**Kick-off: single-port 10 Gigabit network card for servers**

Server builders and data-centre operators need a plug-in network adapter with one SFP+ port, taking either optical modules or direct-attach copper cables. Plan for 200,000 a year. It is a mid-priced product: cost matters on every piece, but returns cost more.

**Host**
- PCI Express x8 edge: 49 contacts a face at 1.0 mm pitch, board 1.57 ± 0.13 mm thick.
- Low-profile card: at most 167.65 × 68.9 mm, with nothing but the mounting bracket over 14.47 mm above the board or 2.67 mm below it.
- It must suit full-height chassis (bracket 120 × 18.42 mm) and low-profile chassis (79.2 × 18.42 mm), both lengths taken from the foot to the flange's seat. The customer changes over with a screwdriver.

**Port**
- Standard SFP opening, 14.0 × 8.95 mm, ± 0.15 mm. The module's latch post is a triangle 2.65 mm wide and 2.6 mm long, 0.65 mm high, with its flat side toward the mouth and 2.5 mm behind it.
- A module goes in with under 40 N, stays latched against a 90 N pull, and is pushed out with 11.5 to 22 N when released.
- Modules are changed live from the rear aisle; the card is changed with the server off.
- Link speed and activity must show at the rear.

**Duty**
- Continuous running in host air of 0 to 55 °C, at 1.5 m/s or more along the card toward the bracket. No chip over 105 °C.
- At most 8 W from the slot with a 1 W module.
- At most 130 g with everything in the box, since the card travels installed in its slot.
- Radiated emissions must meet the limits for data-centre equipment with the port in use.

A two-port card may follow, and should be able to use the same bare board.

We assemble and test in-house. Around us are the usual electronics suppliers: moulders, die casters, turned-part and spring makers, press shops, machinists, extruders, platers, printers, cable makers and board fabricators.

## Design

The slot fixes the board's thickness, the height above it and the 2.67 mm below it. The port fixes a tunnel 14 mm wide that must guide, latch, eject and shield. My real freedom is in how I cool the controller, keep a thin board straight and connect the port's metal to the chassis.

I take a controller in a 25 mm square package, 2 mm high, with 5 W as its worst case. The module takes 1 W. Conversion losses and small parts take about 1 W more, so I size for 7 W, or 7/12 = 0.58 A on the 12 V supply. The controller sits close behind the port to keep the 10 Gb/s pairs short. The board is 145 × 68.9 mm.

**A latch that needs room to dip**

The port decides the bracket, so I start there. The latch tongue hangs under the cage's mouth and must dip inside the bracket's window. If the cage lies flat, a window with 0.9 mm under the cage starts 0.87 mm above the board's underside. The bracket's lower bend ends at 0.4 mm, which leaves 0.47 mm of flat metal. I tilt the cage up by 1 degree, as SFP cages for plug-in cards allow. At the bracket that lifts it by 41 × tan 1° = 0.72 mm, and the flat strip grows to 1.19 mm.

The connector has to follow the tilt. At its face the module rests 0.55 mm over the board, and the module's own card is centred 2.75 mm above that. I therefore specify a slot centred at 3.3 mm. It is 1.3 mm high for a 1.0 mm card, which leaves 0.15 mm each way.

One folded piece for cage and latch would be cheapest, but the two jobs want different steel. The walls need inside bends of about 0.25 mm so that a module fits the corners. The tongue bends by about 1.3 mm each time a post passes, with a peak I estimate at 490 MPa. Soft stainless would stay bent, and hard strip wants bends of about four thicknesses. So the shell is 0.25 mm 304, and the floor with its tongue is 0.2 mm hard 301. The post pulls on the front edge of a triangular hole. Beside that hole (5.1 − 3.44) × 0.2 = 0.33 mm² remains, so the 90 N pull and 14 N from the kick-out spring give about 310 MPa in plain tension.

A two-armed leaf of the same hard strip is welded inside the cage's back. I estimate that it pushes a latched module with 14 N, and with 18 N when the module is against its stop.

The gap between cage and bracket must be closed electrically. Fingers cut from the cage's own sheet would save a piece, but stiffness goes with thickness cubed. I use a separate collar of 0.05 mm hard 301 with 13 arches, each pressing with an estimated 0.4 N. The same arches in 0.25 mm sheet would press 125 times harder, 50 N each, and the bracket would not go on by hand.

Seventeen eyed legs press the finished cage into plated holes. The connector is soldered and inspected first, while it is still in the open.

**Five watts under 14.47 mm**

The bare package has 625 mm² of top. Of the host's 1.5 m/s I count on only 1 m/s at the chip. There I expect about 24 W/m²K, so 5 W would raise it by over 300 K if the board took no heat. It needs a sink. Above chip and pad 12 mm of height remains. A 10 mm fan would leave 2 mm for metal, and would add a wearing part to a server that already moves the air.

The sink is aluminium 6063, 51.6 × 46.45 × 11 mm, with 12 fins. Cross cuts break the fins into six rows, 6.1 mm long. They remove fin area, but each row starts a fresh air layer. For a plate in 1 m/s air I get about 49 W/m²K at 6.1 mm length, against 17 at full length. With some 7,500 mm² of fin sides the rise is 5/(49 × 0.0075) = 14 K. Wakes and air that goes round the sink may double that. In copper the same 7.3 cm³ would weigh 45 g more and take the card to about 145 g, over the limit.

A silicone pad, 22 mm square and 0.5 mm thick, fills the joint. At 3 W/mK it costs 1.7 K. Two bought nylon push pins clamp the sink, and the line between them crosses the chip's centre. Their springs are 0.6 mm wire, 4.6 mm outside, with three active coils: 69,000 × 0.6⁴/(8 × 4³ × 3) = 5.8 N/mm. Shortened from 6.4 to 4.5 mm, each gives 11 N and follows the height tolerances.

**A thin board and two chassis**

I can't thicken the board, so I add a steel angle beside the edge contacts. Its own bending stiffness is 205,000 × 16 = 3.3 N·m², against about 0.5 for the bare board. It stands on four soldered feet, with 5.4 mm under its web for small parts.

Two chassis heights need two brackets, one fitted and one in the box. Both use the same two M3 screws, driven from the parts side. An ordinary M3 nut under a 0.8 mm tab would reach 3.2 mm below the board, which is too far. I tap the tabs themselves, with 1 mm collars that give 1.8 mm of thread.

The board carries a second port's holes 23.5 mm from the first. The two lamps will shine through holes in the space between the ports.

**Making and joining them**

At this volume the cage pieces, collar, stiffener and brackets all earn progressive dies. That asks for bend radii to suit each grade, and notches where a lip ends. The sink is extruded, sawn, cut across, milled at the pin seats and drilled. Its fin gaps are 3.35 mm wide for 9 mm of height, which is easy for a die. The board has six layers, and is assembled by reflow in panels. The pad and the two polyester labels are cut with steel-rule dies. The pin springs are coiled from stainless wire. Chips, connector and pins are catalogue parts, and so are the screws but for their length limit.

Assembly starts with reflow, then the stiffener is soldered. The cage gets its kick-out spring, floor and collar. The collar pushes the floor back against a step in each wall, which sets the latch position before welding. The welded cage is nickel plated as one and pressed in over the connector. The sink arrives with pad, springs and pins fitted, and snaps into the board. The bracket slides over the cage's mouth and takes its two screws. Labels, programming and test follow.

**Against the brief**

- Board outline and edge: length and thickness met, 145 and 1.57 mm, with room for 11 + 38 = 49 contacts a face. The 68.9 mm height is the limit itself, so it isn't safe yet: the drawing must allow a minus tolerance only, or a smaller size.
- Height above: met, 13.5 mm at the fins. Below: met, 2.43 mm at the screw tips. An ordinary M3 × 4 screw may be 4.24 mm long, and would reach 4.24 − 1.44 = 2.80 mm below the thinnest board, past the 2.67 mm. I therefore limit the screw's length to 4.0 mm, which leaves 4.0 − 1.44 = 2.56 mm but may cost a special order.
- Both chassis: met, brackets 120 and 79.2 mm long to the flange's seat, on the same two screws.
- Port opening: met, 14.0 × 8.95 mm.
- Latch at 90 N: not shown. To the 310 MPa beside the hole the tongue's bending under load has to be added; latch, welds and legs to be tested.
- Push-out of 11.5 to 22 N: estimated 14 to 18 N, to be tested.
- Insertion under 40 N: to be tested. The kick-out spring takes 18 N of it, and contact friction is the unknown.
- Chips under 105 °C: the controller's lid should be at 71 to 85 °C in 55 °C air, and the die's rise above it has to come from the data sheet; to be tested, with the other chips.
- Power: 7 W estimated against 8 W, to be tested.
- Mass: about 100 g estimated, to be weighed.
- Emissions: to be tested.
- Rear indication: two holes in the bracket, for lamps that aren't modelled yet; visibility to be tested. Live module change: to be tested.
- Two-port board: met for the holes; the second port's wiring is to be checked, and it will need its own bracket.
- Cost: not costed.

Some weak spots stay open. A module whose rear sags onto the floor enters the connector only 0.03 mm clear of the lower lip, and relies on the lead-in. Tolerances can use that up, so the floor's drop or the slot's height has to be settled with them before release. A shorted module may reset the card before a resettable fuse trips, so the port needs a current-limiting switch, still to be designed in. Nothing keeps out dust or water. The circuit isn't finished either: the controller's ball map, bias, straps and analogue filters have to be settled from its data sheet, and the model that follows lacks them, as it does the copper of the edge contacts.

design.py (build123d, millimetres) builds the pieces and their assembly, and ends with product, the parts list, where each made piece names the folder of its shop programs. Its other words: bodies: what moves as one, the first standing still; joins: how the copies of a body hold; joints: a tree, each at 0 in the pose drawn; loose: taken away before the rest moves; flexible: thin and springy; order: each copy with the way it comes from, and how far; show: about six seconds of the product at work; stands: false if it is held, hung or bolted down; mounted: what a wall, door or bench holds; part_of: the larger machine; limbs: a latch, tab or flap that bends as part of its piece; yearly: how many are made in a year; spec: the ratings, loads, sizes and flows of such a product; tools: tool points with their payload.

FILE: design.py
"""Single-port SFP+ 10 Gigabit Ethernet card, with its spare low-profile bracket."""
from math import radians, tan

from build123d import *


# Board: PCI Express low-profile card. x runs from the bracket's end, y from the fingers' edge, z from the underside.
BOARD_L, BOARD_H, BOARD_T = 145, 68.9, 1.57
EDGE_Y, TAB_Y, SCREW_TAB_X = 12.75, 4.5, 15
BLOCK_X = (33.35, 41.35)
FINGER_X = (45, 96.3)  # PCI Express x8 card edge
KEY_X, KEY_W, KEY_DEPTH = 57.15, 1.9, 8.4
BEVEL, BEVEL_DEPTH = 20, 1.3
FINGER_PITCH, FINGER_W, FINGER_Y = 1, 0.7, (1.4, 5.6)
ROUTER_R, HOLE_D = 0.8, 3.2
SCREWS = [(10.5, 8.5), (5.8, 63.1)]
TOOLING_HOLES = [(37.35, 9), (141.8, 65.4)]
LAMP_Y, LAMP_Z, LAMP_D = (41.3, 37.9), 2.6, 2
LABEL_T = 0.1
FRONT_LABEL, FRONT_LABEL_AT = (4.6, 31), (142, 47.7)
BACK_LABEL, BACK_LABEL_AT = (51, 13.5), (106.5, 26.5)

# Port: SFP cage and its board pattern. x runs from the mouth, y from the centre line, z from the board's top.
MOUTH_X, PORT_Y, EMPTY_PORT_Y = -5, 51.2, 27.7
TILT, PIVOT_X = 1, 44.4  # SFP cage for plug-in cards: it rises from the module's contacts, so that mouth and latch clear the chassis
CAGE_L, CAGE_W, CAGE_H, CAGE_T, CAGE_R = 48.8, 14, 8.95, 0.25, 0.25  # SFP cage: length overall, width and height inside
UNDER_Z = 0.2
SOLE_Z, ROOF_Z = UNDER_Z + CAGE_T, UNDER_Z + CAGE_T + CAGE_H
WALL_Y, BACK_X = (CAGE_W + CAGE_T) / 2, CAGE_L - CAGE_T / 2
LAP_Y, LAP_GAP = 5.9, 0.01  # the walls turn in against the back, and are spot welded to it
LEGS = {1: (11.6, 21.6, 31.6, 41.6), -1: (16.6, 26.6, 36.6, 46.6)}
SIDE_PINS, BACK_PINS = (34.4, 39.1, 44.1), (-4.8, 0, 4.8)
SPARE_HOLES = ((11.6, -1.45), (31.6, 1.45), (31.6, -3.95))
LEG_HOLE, PIN_HOLE = 1.05, 0.95
LEG_GRIP, LEG_NECK, LEG_L, SHOULDER_W = 0.15, 0.84, 3, 1.6  # every leg has an eye that closes by its grip in the hole
EYE_Z, EYE_L, EYE_RIM = -0.95, 1.8, 0.31
VENT_D, VENT_X, VENT_PITCH, VENT_Y = 2, 12.4, 9, 4
FLOOR_T, FLOOR_R, FLOOR_DROP = 0.2, 0.8, 0.1  # the floor lies below the mouth's soles, so that its bends can't catch a module
FLOOR_Z = SOLE_Z - FLOOR_DROP - FLOOR_T
FLAP_X, FLAP_Z = (10.6, 33.2), 4.5
CATCH_X, DIMPLE_X, CATCH_Z, CATCH_W, CATCH_L, CATCH_RISE = (21, 31), 40, 3, 1.6, 1.8, 10
TONGUE_W, TONGUE_GAP, TONGUE_ROOT, TONGUE_CREST, TONGUE_RISE = 5.1, 0.5, 16, 1.2, 0.8
LATCH_X, LATCH_SIZE = 2.3, 3.3  # takes the SFP module's post of 2.65 x 2.6, 2.5 behind the mouth
KICK_T, KICK_R, KICK_LAND = 0.2, 0.8, 1.2  # kick-out spring
KICK_KNEE, KICK_TIP = (47.7, 5.25), (46.7, 6.1)  # a latched SFP module ends at 47.3, and is pushed back with 14 N; at its stop with 18
KICK_FOOT, KICK_WAIST, KICK_TOP = (1.6, 0.9), (4.65, 5.7), 9.1
COLLAR_T, BAND_X = 0.05, (9.5, FLAP_X[0])  # the band is welded on behind the bracket, not folded round the mouth's edge
LEAF_PITCH, LEAF_SLIT, SLIT_X, SOLE_LEAF_Y = 2.7, 0.3, (1.5, 8.9), 4.7
LEAF_ROOT, LEAF_CREST, LEAF_TOE, LEAF_END = 9.3, 3.4, 0.9, 0.2
BOW, SILL, LEAF_PRELOAD = 0.55, 0.9, 0.4  # the window's room round the cage and under it; the free fingers stand 0.4 higher
SOCKET_X, SOCKET, SLOT, SLOT_Z = 38.4, (9.2, 11.2, 5.4), (6, 9.4, 1.3), 3.3  # SFP 20-contact connector, the middle of its slot level with the module's card
CONTACTS = [(38.4, 3.4 - 0.8 * i) for i in range(10)] + [(46.6, 0.8 * i - 3.4) for i in range(10)]
PEG_X, PEG_Y, PEG_HOLE = 42.5, 4.8, 1.55

# Controller and heat sink. x and y run from the chip's centre.
CHIP_AT, CHIP_W, CHIP_H, CHIP_WATTS = (62, 44.8), 25, 2, 5  # watts at worst
PAD_W, PAD_T = 22, 0.5
SINK_X, SINK_Y, BASE_T = -15.8, -1.2, 2
FINS, FIN_PITCH, FIN_T, FIN_H, ROOT_R = 12, 4.15, 0.8, 9, 0.4
ROWS, ROW_PITCH, CUT_W, NOTCH_DEPTH = 6, 9.1, 3, 9.8
SINK_L, SINK_W = ROWS * ROW_PITCH - CUT_W, (FINS - 1) * FIN_PITCH + FIN_T
FIN_Y = [SINK_Y + (i - (FINS - 1) / 2) * FIN_PITCH for i in range(FINS)]
CUT_X = [SINK_X + i * ROW_PITCH - CUT_W / 2 for i in range(1, ROWS)]
PUSH_PINS = [(-11.25, -18.8), (11.25, 18.8)]
SEATS = [(x, (FIN_Y[i] + FIN_Y[i + 1]) / 2) for (x, _), i in zip(PUSH_PINS, (1, 10))]
NOTCHES = {-1: CUT_X[1:], 1: CUT_X[:2] + CUT_X[3:]}
SPRING_D, SPRING_WIRE, SPRING_L, SPRING_FREE = 4.6, 0.6, 4.5, 6.4  # 11 N each
SINK_Z = BOARD_T + CHIP_H + PAD_T
HEAD_Z = SINK_Z + BASE_T + SPRING_L

# Stiffener. z runs from the board's top.
STIFFENER_T, STEEL_R = 0.9, 0.6
STIFFENER_Y, STIFFENER_H, STIFFENER_W, WEB_Z = 17.2, 10.5, 3.7, 5.4
FEET, FOOT_W, FOOT_R, OVERHANG = (8, 51.2, 98.1, 136.8), 4.4, 2, 4.3
FOOT_TAB, FOOT_SLOT = (1.8, 3), (3.2, 1.1)
FOOT_PLAY = (FOOT_SLOT[1] - STIFFENER_T) / 2
FOOT_SLOTS = [(x, STIFFENER_Y + side * FOOT_PLAY) for x, side in zip(FEET, (1, -1, -1, 1))]  # staggered, to hold it upright for soldering
BOSS_D, BOSS_H, BOSS_Z = 1.2, 0.4, 2.7

# Brackets: PCI Express full height (120 x 18.42) and low profile (79.2 x 18.42), in the board's coordinates.
BRACKET_T = 0.8  # stock sheet, within the standard's 0.86 +- 0.08
FACE_X, BRACKET_W, LOW_Z = -1.9, 18.42, -1.3
HIGH_Z, MID_Z = LOW_Z + BRACKET_W, LOW_Z + BRACKET_W / 2
FULL_TOP, FULL_L, LOW_TOP, LOW_L = 104.86, 120, 68.1, 79.2
TIP_W, TIP_L, TIP_BENT, TIP_ANGLE = 10.2, 7.3, 3, 5
LIP_X, RIB_Y, FULL_RIB_END, LOW_RIB_END = 1.7, 9, 86, 62.5
RELIEF = 1  # a notch at each end of a lip, so that the bend doesn't tear
LUG_W, LUG_END, LUG_R, THREAD_D, THREAD_COLLAR = 7, 3.6, 0.4, 3, 1
JOG_Y, JOG_Z = 97.4, (-4.5, 14.6)
CHASSIS_SLOT = 4.42
WINDOW = (CAGE_W + 2 * (CAGE_T + BOW), CAGE_H + 2 * CAGE_T + BOW + SILL)
WINDOW_Z = BOARD_T + (PIVOT_X - LEAF_CREST) * tan(radians(TILT)) + UNDER_Z - SILL + WINDOW[1] / 2
HANG_HOLE_Y, HANG_HOLE_D = -2.3, 4.4

CARD_Z = -JOG_Z[0]
SPARE_AT, SPARE_TILT = (-42, -118.5), 35.9
CARD = Location((0, 0, CARD_Z), 180)
PORT = CARD * Location((MOUTH_X, PORT_Y, BOARD_T))
CAGE = PORT * Pos(PIVOT_X, 0, 0) * Rot(0, TILT, 0) * Pos(-PIVOT_X, 0, 0)


def outline(corners):
    """A polygon; a corner with a third number is rounded to that radius."""
    with BuildSketch() as shape:
        Polygon(*[corner[:2] for corner in corners], align=None)
        radii = {(round(x, 3), round(y, 3)): rest[0] for x, y, *rest in corners if rest}
        for radius in sorted(set(radii.values())):
            fillet([v for v in shape.vertices() if radii.get((round(v.X, 3), round(v.Y, 3))) == radius], radius)
    return shape.sketch


def both_sides(half):
    """The corners of a symmetric outline, from those of its right half."""
    return [(-x, *rest) for x, *rest in half] + half[::-1]


def formed(plane, path, thickness, radius, width):
    """A strip of sheet whose middle follows the path, with round bends of that inside radius."""
    with BuildPart() as strip:
        with BuildSketch(plane):
            with BuildLine():
                at, *corners = map(Vector, path)
                for corner, onward in zip(corners, corners[1:]):
                    before, after = (corner - at).normalized(), (onward - corner).normalized()
                    setback = (radius + thickness / 2) * tan(radians(before.get_angle(after)) / 2)
                    straight, at = Line(at, corner - before * setback), corner + after * setback
                    TangentArc(straight @ 1, at, tangent=before)
                Line(at, corners[-1])
            trace(line_width=thickness)
        extrude(amount=width, dir=plane.z_dir)
    return strip.part


def cage_holes():
    """x, y and diameter of the plated holes of one port."""
    return ([(x, side * WALL_Y, LEG_HOLE) for side in LEGS for x in LEGS[side]]
            + [(x, side * WALL_Y, PIN_HOLE) for side in LEGS for x in SIDE_PINS]
            + [(BACK_X, y, PIN_HOLE) for y in BACK_PINS] + [(x, y, LEG_HOLE) for x, y in SPARE_HOLES])


def board_corners():
    r, key, gap = ROUTER_R, KEY_W / 2, (FINGER_X[0] - BLOCK_X[1]) / 2
    return [(0, TAB_Y), (SCREW_TAB_X, TAB_Y), (SCREW_TAB_X, EDGE_Y, r), (BLOCK_X[0], EDGE_Y, r), (BLOCK_X[0], TAB_Y),
            (BLOCK_X[1], TAB_Y), (BLOCK_X[1], EDGE_Y, gap - 0.1), (FINGER_X[0], EDGE_Y, gap - 0.1), (FINGER_X[0], 0, 0.5),
            (KEY_X - key, 0, 0.5), (KEY_X - key, KEY_DEPTH, 0.9), (KEY_X + key, KEY_DEPTH, 0.9), (KEY_X + key, 0, 0.5),
            (FINGER_X[1], 0, 0.5), (FINGER_X[1], EDGE_Y, r), (BOARD_L, EDGE_Y), (BOARD_L, BOARD_H), (0, BOARD_H)]


def make_board():
    with BuildPart() as board:
        with BuildSketch():
            add(outline(board_corners()))
            with Locations(*SCREWS, *TOOLING_HOLES, *[(CHIP_AT[0] + x, CHIP_AT[1] + y) for x, y in PUSH_PINS]):
                Circle(HOLE_D / 2, mode=Mode.SUBTRACT)
            with Locations(*FOOT_SLOTS):
                SlotOverall(*FOOT_SLOT, mode=Mode.SUBTRACT)
            for x, y, d in cage_holes() + [(PEG_X, side * PEG_Y, PEG_HOLE) for side in (1, -1)]:
                with Locations((MOUTH_X + x, PORT_Y + y), (MOUTH_X + x, EMPTY_PORT_Y + y)):
                    Circle(d / 2, mode=Mode.SUBTRACT)
        extrude(amount=BOARD_T)
        drop = BEVEL_DEPTH * tan(radians(BEVEL))
        with BuildSketch(Plane.YZ):
            Polygon((0, 0), (BEVEL_DEPTH, 0), (0, drop), align=None)
            Polygon((0, BOARD_T), (0, BOARD_T - drop), (BEVEL_DEPTH, BOARD_T), align=None)
        extrude(amount=BOARD_L, mode=Mode.SUBTRACT)
    return board.part


def bracket(top, length, rib_end, head, flange):
    """What both brackets share; head is the plate's upper outline, flange the plan of the chassis flange."""
    t, r = BRACKET_T, STEEL_R
    mid, tip, shoulder = FACE_X + t / 2, top - length, (BRACKET_W - TIP_W) / 2
    lug_y = (SCREWS[0][1] - LUG_W / 2, SCREWS[1][1] + LUG_W / 2)
    low_bend, high_bend = LUG_R, HIGH_Z - t - r
    with BuildPart() as part:
        spine = [(mid + TIP_BENT * tan(radians(TIP_ANGLE)), tip), (mid, tip + TIP_BENT), (mid, top + t / 2), (FACE_X - 1, top + t / 2)]
        add(formed(Plane.XY.offset(JOG_Z[0]), spine, t, r, HIGH_Z - JOG_Z[0]))
        with BuildSketch(Plane.YZ):
            add(outline([
                (rib_end + RELIEF, HIGH_Z, 0.4), (rib_end + RELIEF, high_bend - 0.5, 0.4), (rib_end, high_bend - 0.5, 0.4), (rib_end, high_bend),
                (RIB_Y, high_bend), (RIB_Y, high_bend - 0.5, 0.4), (RIB_Y - RELIEF, high_bend - 0.5, 0.4), (RIB_Y - RELIEF, HIGH_Z, 0.4),
                (tip + TIP_L + shoulder, HIGH_Z, 0.5), (tip + TIP_L, HIGH_Z - shoulder, 0.5), (tip - 1, HIGH_Z - shoulder),
                (tip - 1, LOW_Z + shoulder), (tip + TIP_L, LOW_Z + shoulder, 0.5), (tip + TIP_L + shoulder, LOW_Z, 0.5),
                (lug_y[0] - RELIEF, LOW_Z, 0.4), (lug_y[0] - RELIEF, low_bend + 0.5, 0.4), (lug_y[0], low_bend + 0.5, 0.4), (lug_y[0], low_bend),
                (lug_y[1], low_bend), *head(lug_y[1], low_bend)]))
            with Locations((PORT_Y, WINDOW_Z)):
                RectangleRounded(*WINDOW, 0.4, mode=Mode.SUBTRACT)
            with Locations(*[(y, LAMP_Z) for y in LAMP_Y]):
                Circle(LAMP_D / 2, mode=Mode.SUBTRACT)
        extrude(amount=-5, mode=Mode.INTERSECT)
        fillet(part.faces().sort_by(Axis.Y)[0].edges().sort_by(SortBy.LENGTH)[:2], 1.9)
        with BuildSketch(Plane.XZ.offset(-top)):
            add(outline([(FACE_X - u, *rest) for u, *rest in flange]))
        extrude(amount=-t)
        # Stiffening lip along the parts side
        add(formed(Plane.XZ.offset(-rib_end), [(mid, high_bend - 0.2), (mid, HIGH_Z - t / 2), (0, HIGH_Z - t / 2)], t, r, rib_end - RIB_Y))
        with BuildSketch(Plane.XY.offset(HIGH_Z)):
            add(outline([(0, RIB_Y), (LIP_X, RIB_Y, 1), (LIP_X, rib_end, 1), (0, rib_end)]))
        extrude(amount=-t)
        # Lip under the board, with two lugs and their tapped collars
        add(formed(Plane.XZ.offset(-lug_y[1]), [(mid, low_bend + 0.2), (mid, -t / 2), (0, -t / 2)], t, LUG_R, lug_y[1] - lug_y[0]))
        ends = [x + LUG_END for x, _ in SCREWS]
        with BuildSketch():
            add(outline([(0, lug_y[0]), (ends[0], lug_y[0], 1), (ends[0], lug_y[0] + LUG_W, 1), (LIP_X, lug_y[0] + LUG_W, 1),
                         (LIP_X, lug_y[1] - LUG_W, 1), (ends[1], lug_y[1] - LUG_W, 1), (ends[1], lug_y[1], 1), (0, lug_y[1])]))
        extrude(amount=-t)
        with Locations(*SCREWS):
            Cylinder((THREAD_D + t) / 2, t + THREAD_COLLAR, align=(Align.CENTER, Align.CENTER, Align.MAX))
            Hole(THREAD_D / 2)
    return part.part


def make_full_height_bracket():
    low, high = JOG_Z
    slot, reach, w = 5.08, 11.43, CHASSIS_SLOT / 2

    def head(y, z):
        return [(y, z + 0.5, 0.4), (y + RELIEF, z + 0.5, 0.4), (y + RELIEF, LOW_Z, 0.4), (JOG_Y, LOW_Z, 0.5), (JOG_Y + LOW_Z - low, low, 0.5),
                (FULL_TOP + 1, low), (FULL_TOP + 1, high), (JOG_Y + HIGH_Z - high, high, 0.5), (JOG_Y, HIGH_Z, 0.5)]

    flange = [(1, low), (slot - w, low, 0.5), (slot - w, LOW_Z + w, 2.2), (slot + w, LOW_Z + w, 2.2), (slot + w, low, 1),
              (reach - 1.9, low, 0.5), (reach, low + 1.9, 0.5), (reach, 3.5, 0.4), (7, 3.5, 0.4), (7, 6.5, 0.4), (reach, 6.5, 0.4),
              (reach, high, 1.9), (1, high)]
    with BuildPart() as part:
        add(bracket(FULL_TOP, FULL_L, FULL_RIB_END, head, flange))
        with BuildSketch(Plane.YZ):
            with Locations((HANG_HOLE_Y, MID_Z)):
                Circle(HANG_HOLE_D / 2)
        extrude(amount=FACE_X, mode=Mode.SUBTRACT)
    return part.part


def make_low_profile_bracket():
    low, high = LOW_Z + 3.2, HIGH_Z + 3.4
    slot, reach, w = 6.35, 11.84, CHASSIS_SLOT / 2

    def head(y, z):
        return [(y, low, 0.4), (LOW_TOP + 1, low), (LOW_TOP + 1, HIGH_Z)]

    flange = [(1, low), (reach, low, 0.5), (reach, high, 1.4), (slot + w, high, 1.4), (slot + w, HIGH_Z - w, 2.2),
              (slot - w, HIGH_Z - w, 2.2), (slot - w, high, 1), (1.8, high, 1), (1.8, HIGH_Z, 0.4), (1, HIGH_Z)]
    return bracket(LOW_TOP, LOW_L, LOW_RIB_END, head, flange)


def make_stiffener():
    t, (tab_w, tab_l) = STIFFENER_T, FOOT_TAB
    start, end, top = FEET[0] - OVERHANG, FEET[-1] + OVERHANG, STIFFENER_H - t / 2
    foot = both_sides([(FOOT_W / 2, WEB_Z, FOOT_R), (FOOT_W / 2, 0, 0.4), (tab_w / 2, 0), (tab_w / 2, -tab_l, 0.6)])
    with BuildPart() as stiffener:
        add(formed(Plane.YZ.offset(start), [(0, WEB_Z + 1), (0, top), (t / 2 - STIFFENER_W, top)], t, STEEL_R, end - start))
        with BuildSketch(Plane.XZ):
            add(outline([(start, WEB_Z + 1), (start, WEB_Z), *[(at + x, *rest) for at in FEET for x, *rest in foot], (end, WEB_Z), (end, WEB_Z + 1)]))
        extrude(amount=t / 2, both=True)
        # A dimple stiffens each foot
        for depth, mode in ((t / 2, Mode.ADD), (-t / 2, Mode.SUBTRACT)):
            with Locations(Plane.XZ.offset(depth)), Locations(*[(x, BOSS_Z) for x in FEET]):
                Cone(BOSS_D / 2 + BOSS_H, BOSS_D / 2, BOSS_H, align=(Align.CENTER, Align.CENTER, Align.MIN), mode=mode)
    return stiffener.part


def make_heat_sink():
    with BuildPart() as sink:
        with BuildSketch(Plane.YZ.offset(SINK_X)) as section:
            with Locations((SINK_Y, BASE_T / 2)):
                Rectangle(SINK_W, BASE_T)
            with Locations(*[(y, BASE_T + FIN_H / 2) for y in FIN_Y]):
                Rectangle(FIN_T, FIN_H)
            fillet(section.vertices().group_by(Axis.Y)[1], ROOT_R)
        extrude(amount=SINK_L)
        with BuildSketch(Plane.XY.offset(BASE_T)):
            with Locations(*[(x, SINK_Y) for x in CUT_X]):
                Rectangle(CUT_W, SINK_W)
            with Locations(*SEATS):
                Rectangle(ROW_PITCH, 2 * FIN_PITCH)
        extrude(amount=FIN_H, mode=Mode.SUBTRACT)
        with BuildSketch():
            with Locations(*[(x, SINK_Y + side * SINK_W / 2) for side in NOTCHES for x in NOTCHES[side]]):
                Rectangle(CUT_W, 2 * NOTCH_DEPTH)
            with Locations(*PUSH_PINS):
                Circle(HOLE_D / 2)
        extrude(amount=BASE_T, mode=Mode.SUBTRACT)
    return sink.part


def board_level(x):
    """The height of the board's top, as the tilted cage sees it."""
    return (x - PIVOT_X) * tan(radians(TILT))


def press_leg(hole):
    """An eyed leg under a shoulder that seats on the board."""
    half = (hole + LEG_GRIP) / 2
    with BuildSketch() as leg:
        add(outline(both_sides([(SHOULDER_W / 2, 2), (SHOULDER_W / 2, 0), (LEG_NECK / 2, 0), (half, EYE_Z + 0.4, 1),
                                (half, EYE_Z - 0.4, 1), (0.3, EYE_Z - 1.5, 1), (0.25, -LEG_L, 0.2)])))
        add(outline(both_sides([(0.16, EYE_Z + EYE_L / 2, 0.15), (half - EYE_RIM, EYE_Z, 2), (0.16, EYE_Z - EYE_L / 2, 0.15)])), mode=Mode.SUBTRACT)
    return leg.sketch

def make_cage():
    t, r = CAGE_T, CAGE_R
    roof, joint, flat, rear = ROOF_Z + t / 2, ROOF_Z - 0.5, CAGE_W / 2 - r, CAGE_L - 1
    over_bend, sole_end, step = FLOOR_Z + FLOOR_T + FLOOR_R, FLAP_X[0] - 0.3, FLAP_X[1] + 0.3
    sole, lap = UNDER_Z + t / 2, BACK_X - t - LAP_GAP
    catches = (*CATCH_X, DIMPLE_X)
    leg, pin = press_leg(LEG_HOLE), press_leg(PIN_HOLE)
    with BuildPart() as cage:
        add(formed(Plane.YZ, [(-WALL_Y, joint), (-WALL_Y, roof), (WALL_Y, roof), (WALL_Y, joint)], t, r, rear))
        with Locations(*[(VENT_X + i * VENT_PITCH / 2, y, roof) for i in range(8) for y in ((VENT_Y, -VENT_Y) if i % 2 else (0,))]):
            Cylinder(VENT_D / 2, t, mode=Mode.SUBTRACT)
        add(formed(Plane.XZ.offset(-flat), [(rear, roof), (BACK_X, roof), (BACK_X, joint)], t, r, 2 * flat))
        with BuildSketch(Plane.YZ.offset(BACK_X - t / 2)):
            add(outline(both_sides([(flat, joint), (flat, SOLE_Z, 0.2)])))  # clear of the pairs that pass under it
            with Locations(*[(y, board_level(BACK_X)) for y in BACK_PINS]):
                add(pin)
        extrude(amount=t)
        for side, legs in LEGS.items():
            with BuildSketch(Plane.XZ.offset(-side * WALL_Y - t / 2)):
                # The collar pushes the floor back against the wall's step, which places the latch; a slope leads the floor in
                add(outline([(0, joint), (0, over_bend), (FLAP_X[1], over_bend), (FLAP_X[1], FLOOR_Z), (step, board_level(step)),
                             (rear, board_level(rear)), (rear, joint)]))
                for places, shape in ((legs, leg), (SIDE_PINS, pin)):
                    with Locations(*[Location((x, board_level(x)), TILT) for x in places]):
                        add(shape)
                with Locations(*[(x, CATCH_Z) for x in catches]):
                    Rectangle(CATCH_W, CATCH_L, mode=Mode.SUBTRACT)
            extrude(amount=t)
            # Lanced catches, rooted at their lower edge
            with Locations(*[Location((x, side * WALL_Y, CATCH_Z - CATCH_L / 2), (-side * CATCH_RISE, 0, 0)) for x in catches]):
                with Locations((0, 0, CATCH_L / 2 - 0.025)):
                    Box(CATCH_W, t, CATCH_L + 0.05)
            # The sole at the mouth, beside the latch, and the lap that closes the rear corner
            add(formed(Plane.YZ, [(side * WALL_Y, over_bend), (side * WALL_Y, sole), (side * (TONGUE_W / 2 + TONGUE_GAP), sole)], t, r, sole_end))
            add(formed(Plane.XY.offset(SOLE_Z), [(rear, side * WALL_Y), (lap, side * WALL_Y), (lap, side * LAP_Y)], t, r, joint - SOLE_Z))
    return cage.part


def make_cage_floor():
    t, r = FLOOR_T, FLOOR_R
    z, flap, slit = FLOOR_Z + t / 2, CAGE_W / 2 + CAGE_T + t / 2, TONGUE_W / 2 + TONGUE_GAP
    with BuildPart() as floor:
        add(formed(Plane.YZ.offset(FLAP_X[0]), [(-flap, FLAP_Z), (-flap, z), (flap, z), (flap, FLAP_Z)], t, r, FLAP_X[1] - FLAP_X[0]))
        with BuildSketch(Plane.XY.offset(FLOOR_Z)):
            Rectangle(2 * (TONGUE_ROOT + 0.5), 2 * slit)
            with Locations((TONGUE_ROOT, slit - TONGUE_GAP / 2), (TONGUE_ROOT, TONGUE_GAP / 2 - slit)):
                SlotOverall(2, TONGUE_GAP)
        extrude(amount=t, mode=Mode.SUBTRACT)
        # Latch tongue: it rises toward the mouth, and its lip leads the module's post in
        path = [(TONGUE_ROOT + 1, z), (TONGUE_ROOT, z), (TONGUE_CREST, z + TONGUE_RISE), (0.15, z)]
        add(formed(Plane.XZ.offset(-TONGUE_W / 2), path, t, r, TONGUE_W))
        with BuildSketch():
            add(outline([(LATCH_X, -LATCH_SIZE / 2 - 0.2, 0.2), (LATCH_X + LATCH_SIZE + 0.3, 0, 0.2), (LATCH_X, LATCH_SIZE / 2 + 0.2, 0.2)]))
        extrude(amount=FLAP_Z, mode=Mode.SUBTRACT)
        # Windows for the catches, and slots through the bends for the legs
        with BuildSketch(Plane.XZ):
            with Locations(*[(x, CATCH_Z - 0.1) for x in CATCH_X]):
                RectangleRounded(CATCH_W + 0.5, CATCH_L + 0.25, 0.15)
        extrude(amount=CAGE_W, both=True, mode=Mode.SUBTRACT)
        with Locations(*[(x, side * flap, z) for side in LEGS for x in LEGS[side] if x < FLAP_X[1]]):
            Box(SHOULDER_W + 0.4, 2 * (r + 0.4), 2 * (r + 0.4), mode=Mode.SUBTRACT)
    return floor.part


def make_kick_spring():
    # A leaf on the cage's back, whose two tapered arms reach over the connector. The shop can't fold the cage itself
    # from strip as hard as they need, so they are a piece of their own
    half = [(BACK_X - (CAGE_T + KICK_T) / 2, KICK_LAND), KICK_KNEE, KICK_TIP]
    with BuildPart() as spring:
        add(formed(Plane.XY, [(x, -y) for x, y in half[::-1]] + half, KICK_T, KICK_R, KICK_TOP))
        with BuildSketch(Plane.YZ):
            add(outline(both_sides([(WALL_Y, KICK_TOP), (WALL_Y, KICK_WAIST[1]), (*KICK_WAIST, 0.5), (*KICK_FOOT, 0.5)])))
        extrude(amount=CAGE_L, mode=Mode.INTERSECT)
    return spring.part


def fingers(count, bow):
    """A row of arches that spring from the collar's band. A strip joins their toes, and slides on the cage as they flatten."""
    width = count * LEAF_PITCH - LEAF_SLIT
    path = [(BAND_X[0], 0), (LEAF_ROOT, 0), (LEAF_CREST, bow - COLLAR_T + 0.02), (LEAF_TOE, 0), (LEAF_END, 0)]
    with BuildPart() as row:
        add(formed(Plane.XZ.offset(-width / 2), path, COLLAR_T, 1, width))
        if count > 1:
            with BuildSketch(), Locations((sum(SLIT_X) / 2, 0)), GridLocations(0, LEAF_PITCH, 1, count - 1):
                RectangleRounded(SLIT_X[1] - SLIT_X[0], LEAF_SLIT, 0.1)
            extrude(amount=2 * bow, both=True, mode=Mode.SUBTRACT)
    return row.part


def make_finger_collar():
    t = COLLAR_T
    y, low, high = CAGE_W / 2 + CAGE_T + t / 2, UNDER_Z - t / 2, ROOF_Z + CAGE_T + t / 2
    end, middle = TONGUE_W / 2 + TONGUE_GAP + 0.2, (low + high) / 2
    top, side, sole = fingers(5, BOW), fingers(3, BOW), fingers(1, SILL)
    with BuildPart() as collar:
        band = [(-end, low), (-y, low), (-y, high), (y, high), (y, low), (end, low)]
        add(formed(Plane.YZ.offset(BAND_X[0]), band, t, CAGE_R, BAND_X[1] - BAND_X[0]))
        for at, turn, row in (((0, high), 0, top), ((-y, middle), 90, side), ((y, middle), -90, side),
                              ((-SOLE_LEAF_Y, low), 180, sole), ((SOLE_LEAF_Y, low), 180, sole)):
            with Locations(Location((0, *at), (turn, 0, 0))):
                add(row)
    return collar.part


def make_port_connector():
    length, width, height = SOCKET
    with BuildPart() as socket:
        with Locations((SOCKET_X, 0, 0)):
            Box(length, width, height, align=(Align.MIN, Align.CENTER, Align.MIN))
        with Locations((SOCKET_X, 0, SLOT_Z)):
            Box(*SLOT, align=(Align.MIN, Align.CENTER, Align.CENTER), mode=Mode.SUBTRACT)
        chamfer(socket.faces().sort_by(Axis.X)[0].inner_wires()[0].edges(), 0.4)
        with Locations((PEG_X, PEG_Y, 0), (PEG_X, -PEG_Y, 0)):
            Cylinder(0.7, 1.2, align=(Align.CENTER, Align.CENTER, Align.MAX))
        with Locations(*CONTACTS):
            Box(1.6, 0.25, 0.3, align=(Align.CENTER, Align.CENTER, Align.MIN))
    return socket.part


def make_controller():
    with BuildPart() as chip:
        for width, z, height in ((CHIP_W - 1.4, 0, 0.5), (CHIP_W, 0.5, 0.9), (PAD_W + 1, 1.4, CHIP_H - 1.4)):  # balls, substrate, lid
            with BuildSketch(Plane.XY.offset(z)):
                Rectangle(width, width)
            extrude(amount=height)
    return chip.part


def die_cut(length, width, thickness):
    with BuildPart() as patch:
        with BuildSketch():
            RectangleRounded(length, width, 1)
        extrude(amount=thickness)
    return patch.part


def make_thermal_pad():
    return die_cut(PAD_W, PAD_W, PAD_T)


def make_front_label():
    return die_cut(*FRONT_LABEL, LABEL_T)


def make_back_label():
    return die_cut(*BACK_LABEL, LABEL_T)


def make_push_pin():
    # The origin is under the head. The split barb bears on the board's underside
    with BuildPart() as pin:
        with BuildSketch(Plane.XZ):
            add(outline([(0, 2.6), (1.7, 2.6, 0.3), (1.7, 1.1), (2.7, 1.1, 0.4), (2.7, 0), (1.5, 0), (1.5, -HEAD_Z),
                         (2, -HEAD_Z), (2, -HEAD_Z - 0.3), (1.2, -HEAD_Z - 1.8), (0, -HEAD_Z - 1.8)]))
        revolve(axis=Axis.Z)
        with Locations((0, 0, -HEAD_Z)):
            Box(1.5, 5, 12, mode=Mode.SUBTRACT)
        with Locations((0, 0, -HEAD_Z)), GridLocations(0, 4, 1, 2):  # flats, so that the closed barb passes the hole
            Box(5, 2, 12, mode=Mode.SUBTRACT)
    return pin.part


def make_pin_spring():
    # The room that the coil takes as fitted
    with BuildPart() as spring:
        with BuildSketch():
            Circle(SPRING_D / 2)
            Circle(SPRING_D / 2 - SPRING_WIRE, mode=Mode.SUBTRACT)
        extrude(amount=SPRING_L)
    return spring.part


def make_bracket_screw():
    # ISO 7045 M3 x 4, at its length limit
    with BuildPart() as screw:
        with BuildSketch(Plane.XZ):
            add(outline([(0, 2.4), (2.8, 2.4, 1.4), (2.8, 0), (1.5, 0), (1.5, -3.65), (1.15, -4), (0, -4)]))
        revolve(axis=Axis.Z)
        for plane in (Plane.XZ, Plane.YZ):
            with BuildSketch(plane):
                Polygon((-1.6, 2.4), (-0.5, 0.7), (0.5, 0.7), (1.6, 2.4), align=None)
            extrude(amount=0.35, both=True, mode=Mode.SUBTRACT)
    return screw.part


if __name__ == "__main__":
    chip = CARD * Location(CHIP_AT)
    spare, screw, pin, spring = make_low_profile_bracket(), make_bracket_screw(), make_push_pin(), make_pin_spring()
    lying = Rot(-SPARE_TILT, 0, 0) * Plane((0, 0, 0), (0, 0, -1), (0, 1, 0)).location
    assembly = Compound(children=[
        CARD * make_board(),  # Board-1
        chip * Location((0, 0, BOARD_T)) * make_controller(),  # Controller-1
        chip * Location((0, 0, BOARD_T + CHIP_H)) * make_thermal_pad(),  # Thermal pad-1
        chip * Location((0, 0, SINK_Z)) * make_heat_sink(),  # Heat sink-1
        *[chip * Location((x, y, SINK_Z + BASE_T)) * spring for x, y in PUSH_PINS],  # Pin spring
        *[chip * Location((x, y, HEAD_Z)) * pin for x, y in PUSH_PINS],  # Push pin
        PORT * make_port_connector(),  # Port connector-1
        CAGE * make_cage(),  # Cage-1
        CAGE * make_kick_spring(),  # Kick-out spring-1
        CAGE * make_cage_floor(),  # Cage floor-1
        CAGE * make_finger_collar(),  # Finger collar-1
        CARD * Location((0, STIFFENER_Y, BOARD_T)) * make_stiffener(),  # Stiffener-1
        CARD * make_full_height_bracket(),  # Full-height bracket-1
        *[CARD * Location((x, y, BOARD_T)) * screw for x, y in SCREWS],  # Bracket screw
        CARD * Location((*FRONT_LABEL_AT, BOARD_T)) * make_front_label(),  # Front label-1
        CARD * Location((*BACK_LABEL_AT, -LABEL_T)) * make_back_label(),  # Back label-1
        Location((*SPARE_AT, -(lying * spare).bounding_box().min.Z)) * lying * spare,  # Low-profile bracket-1
    ])

ABOVE, BELOW, OUTSIDE = [0, 0, 1], [0, 0, -1], [1, 0, 0]
AHEAD, UNDER = list(-Plane(CAGE).x_dir), list(-Plane(CAGE).z_dir)  # as the cage lies
LATCH_DIP = 6.8  # degrees, down to the window's sill; the module's post is free from 5.4
CARD_WATTS = 7  # at worst, with a module of 1 W
LUG_THREADS = [{"male": False, "d": THREAD_D, "pitch": 0.5, "from": [x, y, 0], "to": [x, y, -BRACKET_T - THREAD_COLLAR]} for x, y in SCREWS]
product = {
    "name": "Single-port SFP+ 10 Gigabit Ethernet PCIe card",
    "yearly": 200000,
    "pieces": {
        "Board": {"folder": "board", "material": "FR4", "finish": "#1d7a4c plastic"},
        "Controller": {"bought": f"10 GbE controller FCBGA 25 x 25, {CHIP_WATTS} W", "finish": "dark grey plastic", "grams": 4},
        "Thermal pad": {"folder": "thermal_pad", "material": "silicone", "finish": "grey rubber"},  # ceramic-filled, 3 W/mK
        "Heat sink": {"folder": "heat_sink", "material": "aluminium 6063-T6", "finish": "aluminium"},
        "Pin spring": {"folder": "pin_spring", "material": "stainless steel 304", "finish": "stainless steel"},
        "Push pin": {"bought": "heat sink push pin 3 x 13", "material": "PA6", "finish": "black plastic", "grams": 0.15, "flexible": True},
        "Port connector": {"bought": "SFP+ connector, 20 contacts, surface mount", "finish": "black plastic", "grams": 0.8},
        "Cage": {"folder": "cage", "material": "stainless steel 304", "finish": "nickel"},
        "Kick-out spring": {"folder": "kick_spring", "material": "stainless spring steel 301", "finish": "nickel", "flexible": True},
        "Cage floor": {"folder": "cage_floor", "material": "stainless spring steel 301", "finish": "nickel", "flexible": True},
        "Finger collar": {"folder": "finger_collar", "material": "stainless spring steel 301", "finish": "nickel", "flexible": True},
        "Stiffener": {"folder": "stiffener", "material": "steel DC01", "finish": "tin"},
        "Full-height bracket": {"folder": "full_height_bracket", "material": "steel DC01", "finish": "nickel", "threads": LUG_THREADS},
        "Low-profile bracket": {"folder": "low_profile_bracket", "material": "steel DC01", "finish": "nickel", "threads": LUG_THREADS},
        "Bracket screw": {"bought": "ISO7045 M3x4, length 4.0 mm at most", "finish": "nickel"},  # with a locking patch on its thread
        "Front label": {"folder": "front_label", "material": "PET", "finish": "white plastic"},
        "Back label": {"folder": "back_label", "material": "PET", "finish": "white plastic"},
    },
    "bodies": {"card": ["Board-1"], "spare": ["Low-profile bracket-1"]},
    "joints": [{"name": "spare", "type": "slide", "on": "card", "moves": "spare", "at": [*SPARE_AT, 0], "axis": ABOVE, "range": [0, 30], "loose": True}],
    "joins": [
        ["Controller-1", "Board-1", "solder"], ["Port connector-1", "Board-1", "solder"], ["Stiffener-1", "Board-1", "solder"],
        # The catches hold the floor until it is welded. The welds are laser spots from outside, not seams
        ["Cage floor-1", "Cage-1", "snap"], ["Cage floor-1", "Cage-1", "weld"],  # on the flaps, for the latch's pull
        ["Kick-out spring-1", "Cage-1", "weld"],  # at the foot of its land, where it bends least
        ["Finger collar-1", "Cage-1", "weld"],  # on the band, behind each finger
        ["Cage-1", "Board-1", "press"],  # by its seventeen eyed legs
        ["Thermal pad-1", "Heat sink-1", "glue"],  # by its own tack
        ["Push pin-1", "Board-1", "snap"], ["Push pin-2", "Board-1", "snap"],
        ["Front label-1", "Board-1", "glue"], ["Back label-1", "Board-1", "glue"],
    ],
    "limbs": [{"name": "latch", "of": "Cage floor-1", "box": [[-0.5, -TONGUE_W / 2 - 0.2, 0], [TONGUE_ROOT, TONGUE_W / 2 + 0.2, 2]],
               "at": list((CAGE * Pos(TONGUE_ROOT, 0, FLOOR_Z + FLOOR_T / 2)).position), "axis": [0, 1, 0], "range": [0, LATCH_DIP]}],
    "order": [
        {"put": ["Board-1"]},
        {"put": ["Controller-1", "Port connector-1"], "from": ABOVE, "travel": 10},
        {"put": ["Stiffener-1"], "from": ABOVE, "travel": 15},
        {"group": "cage", "steps": [
            {"put": ["Cage-1"]},
            {"put": ["Kick-out spring-1"], "from": UNDER, "travel": 15},
            {"put": ["Cage floor-1"], "from": UNDER, "travel": 12},
            {"put": ["Finger collar-1"], "from": AHEAD, "travel": 15}]},
        {"put": ["@cage"], "from": ABOVE, "travel": 20},
        # Each spring is captive on its pin, and the pins on the sink, which they guide onto the chip
        *[{"group": f"pin {k}", "steps": [{"put": [f"Push pin-{k}"]}, {"put": [f"Pin spring-{k}"], "from": BELOW, "travel": 15}]} for k in (1, 2)],
        {"group": "sink", "steps": [
            {"put": ["Heat sink-1"]},
            *[{"put": [f"@pin {k}"], "from": ABOVE, "travel": 20} for k in (1, 2)],
            {"put": ["Thermal pad-1"], "from": BELOW, "travel": 10}]},
        {"put": ["@sink"], "from": ABOVE, "travel": 20},
        {"put": ["Full-height bracket-1"], "from": OUTSIDE, "travel": 25},
        {"put": ["Bracket screw-1", "Bracket screw-2"], "from": ABOVE, "travel": 20},
        {"put": ["Front label-1"], "from": ABOVE, "travel": 15},
        {"put": ["Back label-1"], "from": BELOW, "travel": 5},
        {"put": ["Low-profile bracket-1"], "from": ABOVE, "travel": 30},
    ],
    "show": [{"move": {"latch": LATCH_DIP}, "seconds": 1.2}, {"move": {"latch": 0}, "seconds": 0.6}, {"light": True, "seconds": 1.5},
             {"light": False, "seconds": 0.5}, {"light": True, "seconds": 2}],
    # In a server the slot holds the board's fingers as well
    "stands": False, "mounted": ["Full-height bracket-1"], "part_of": "server",
    "spec": {
        "mates": [["Board-1", "PCIe card"], ["Full-height bracket-1", "PCIe bracket"], ["Low-profile bracket-1", "PCIe bracket"], ["Cage-1", "SFP cage"]],
        "swap": {"pull": [0, -1, 0], "grip": "Full-height bracket-1", "tools": True},  # with the server off
        "air": {"in": [-1, 0, 0], "watts": CARD_WATTS, "rise": 10, "m_s": 1.5, "inlet": 55},
        "volts": 12, "watts": CARD_WATTS, "grams": 100, "ambient": 55, "celsius": [0, 55],
    },
}
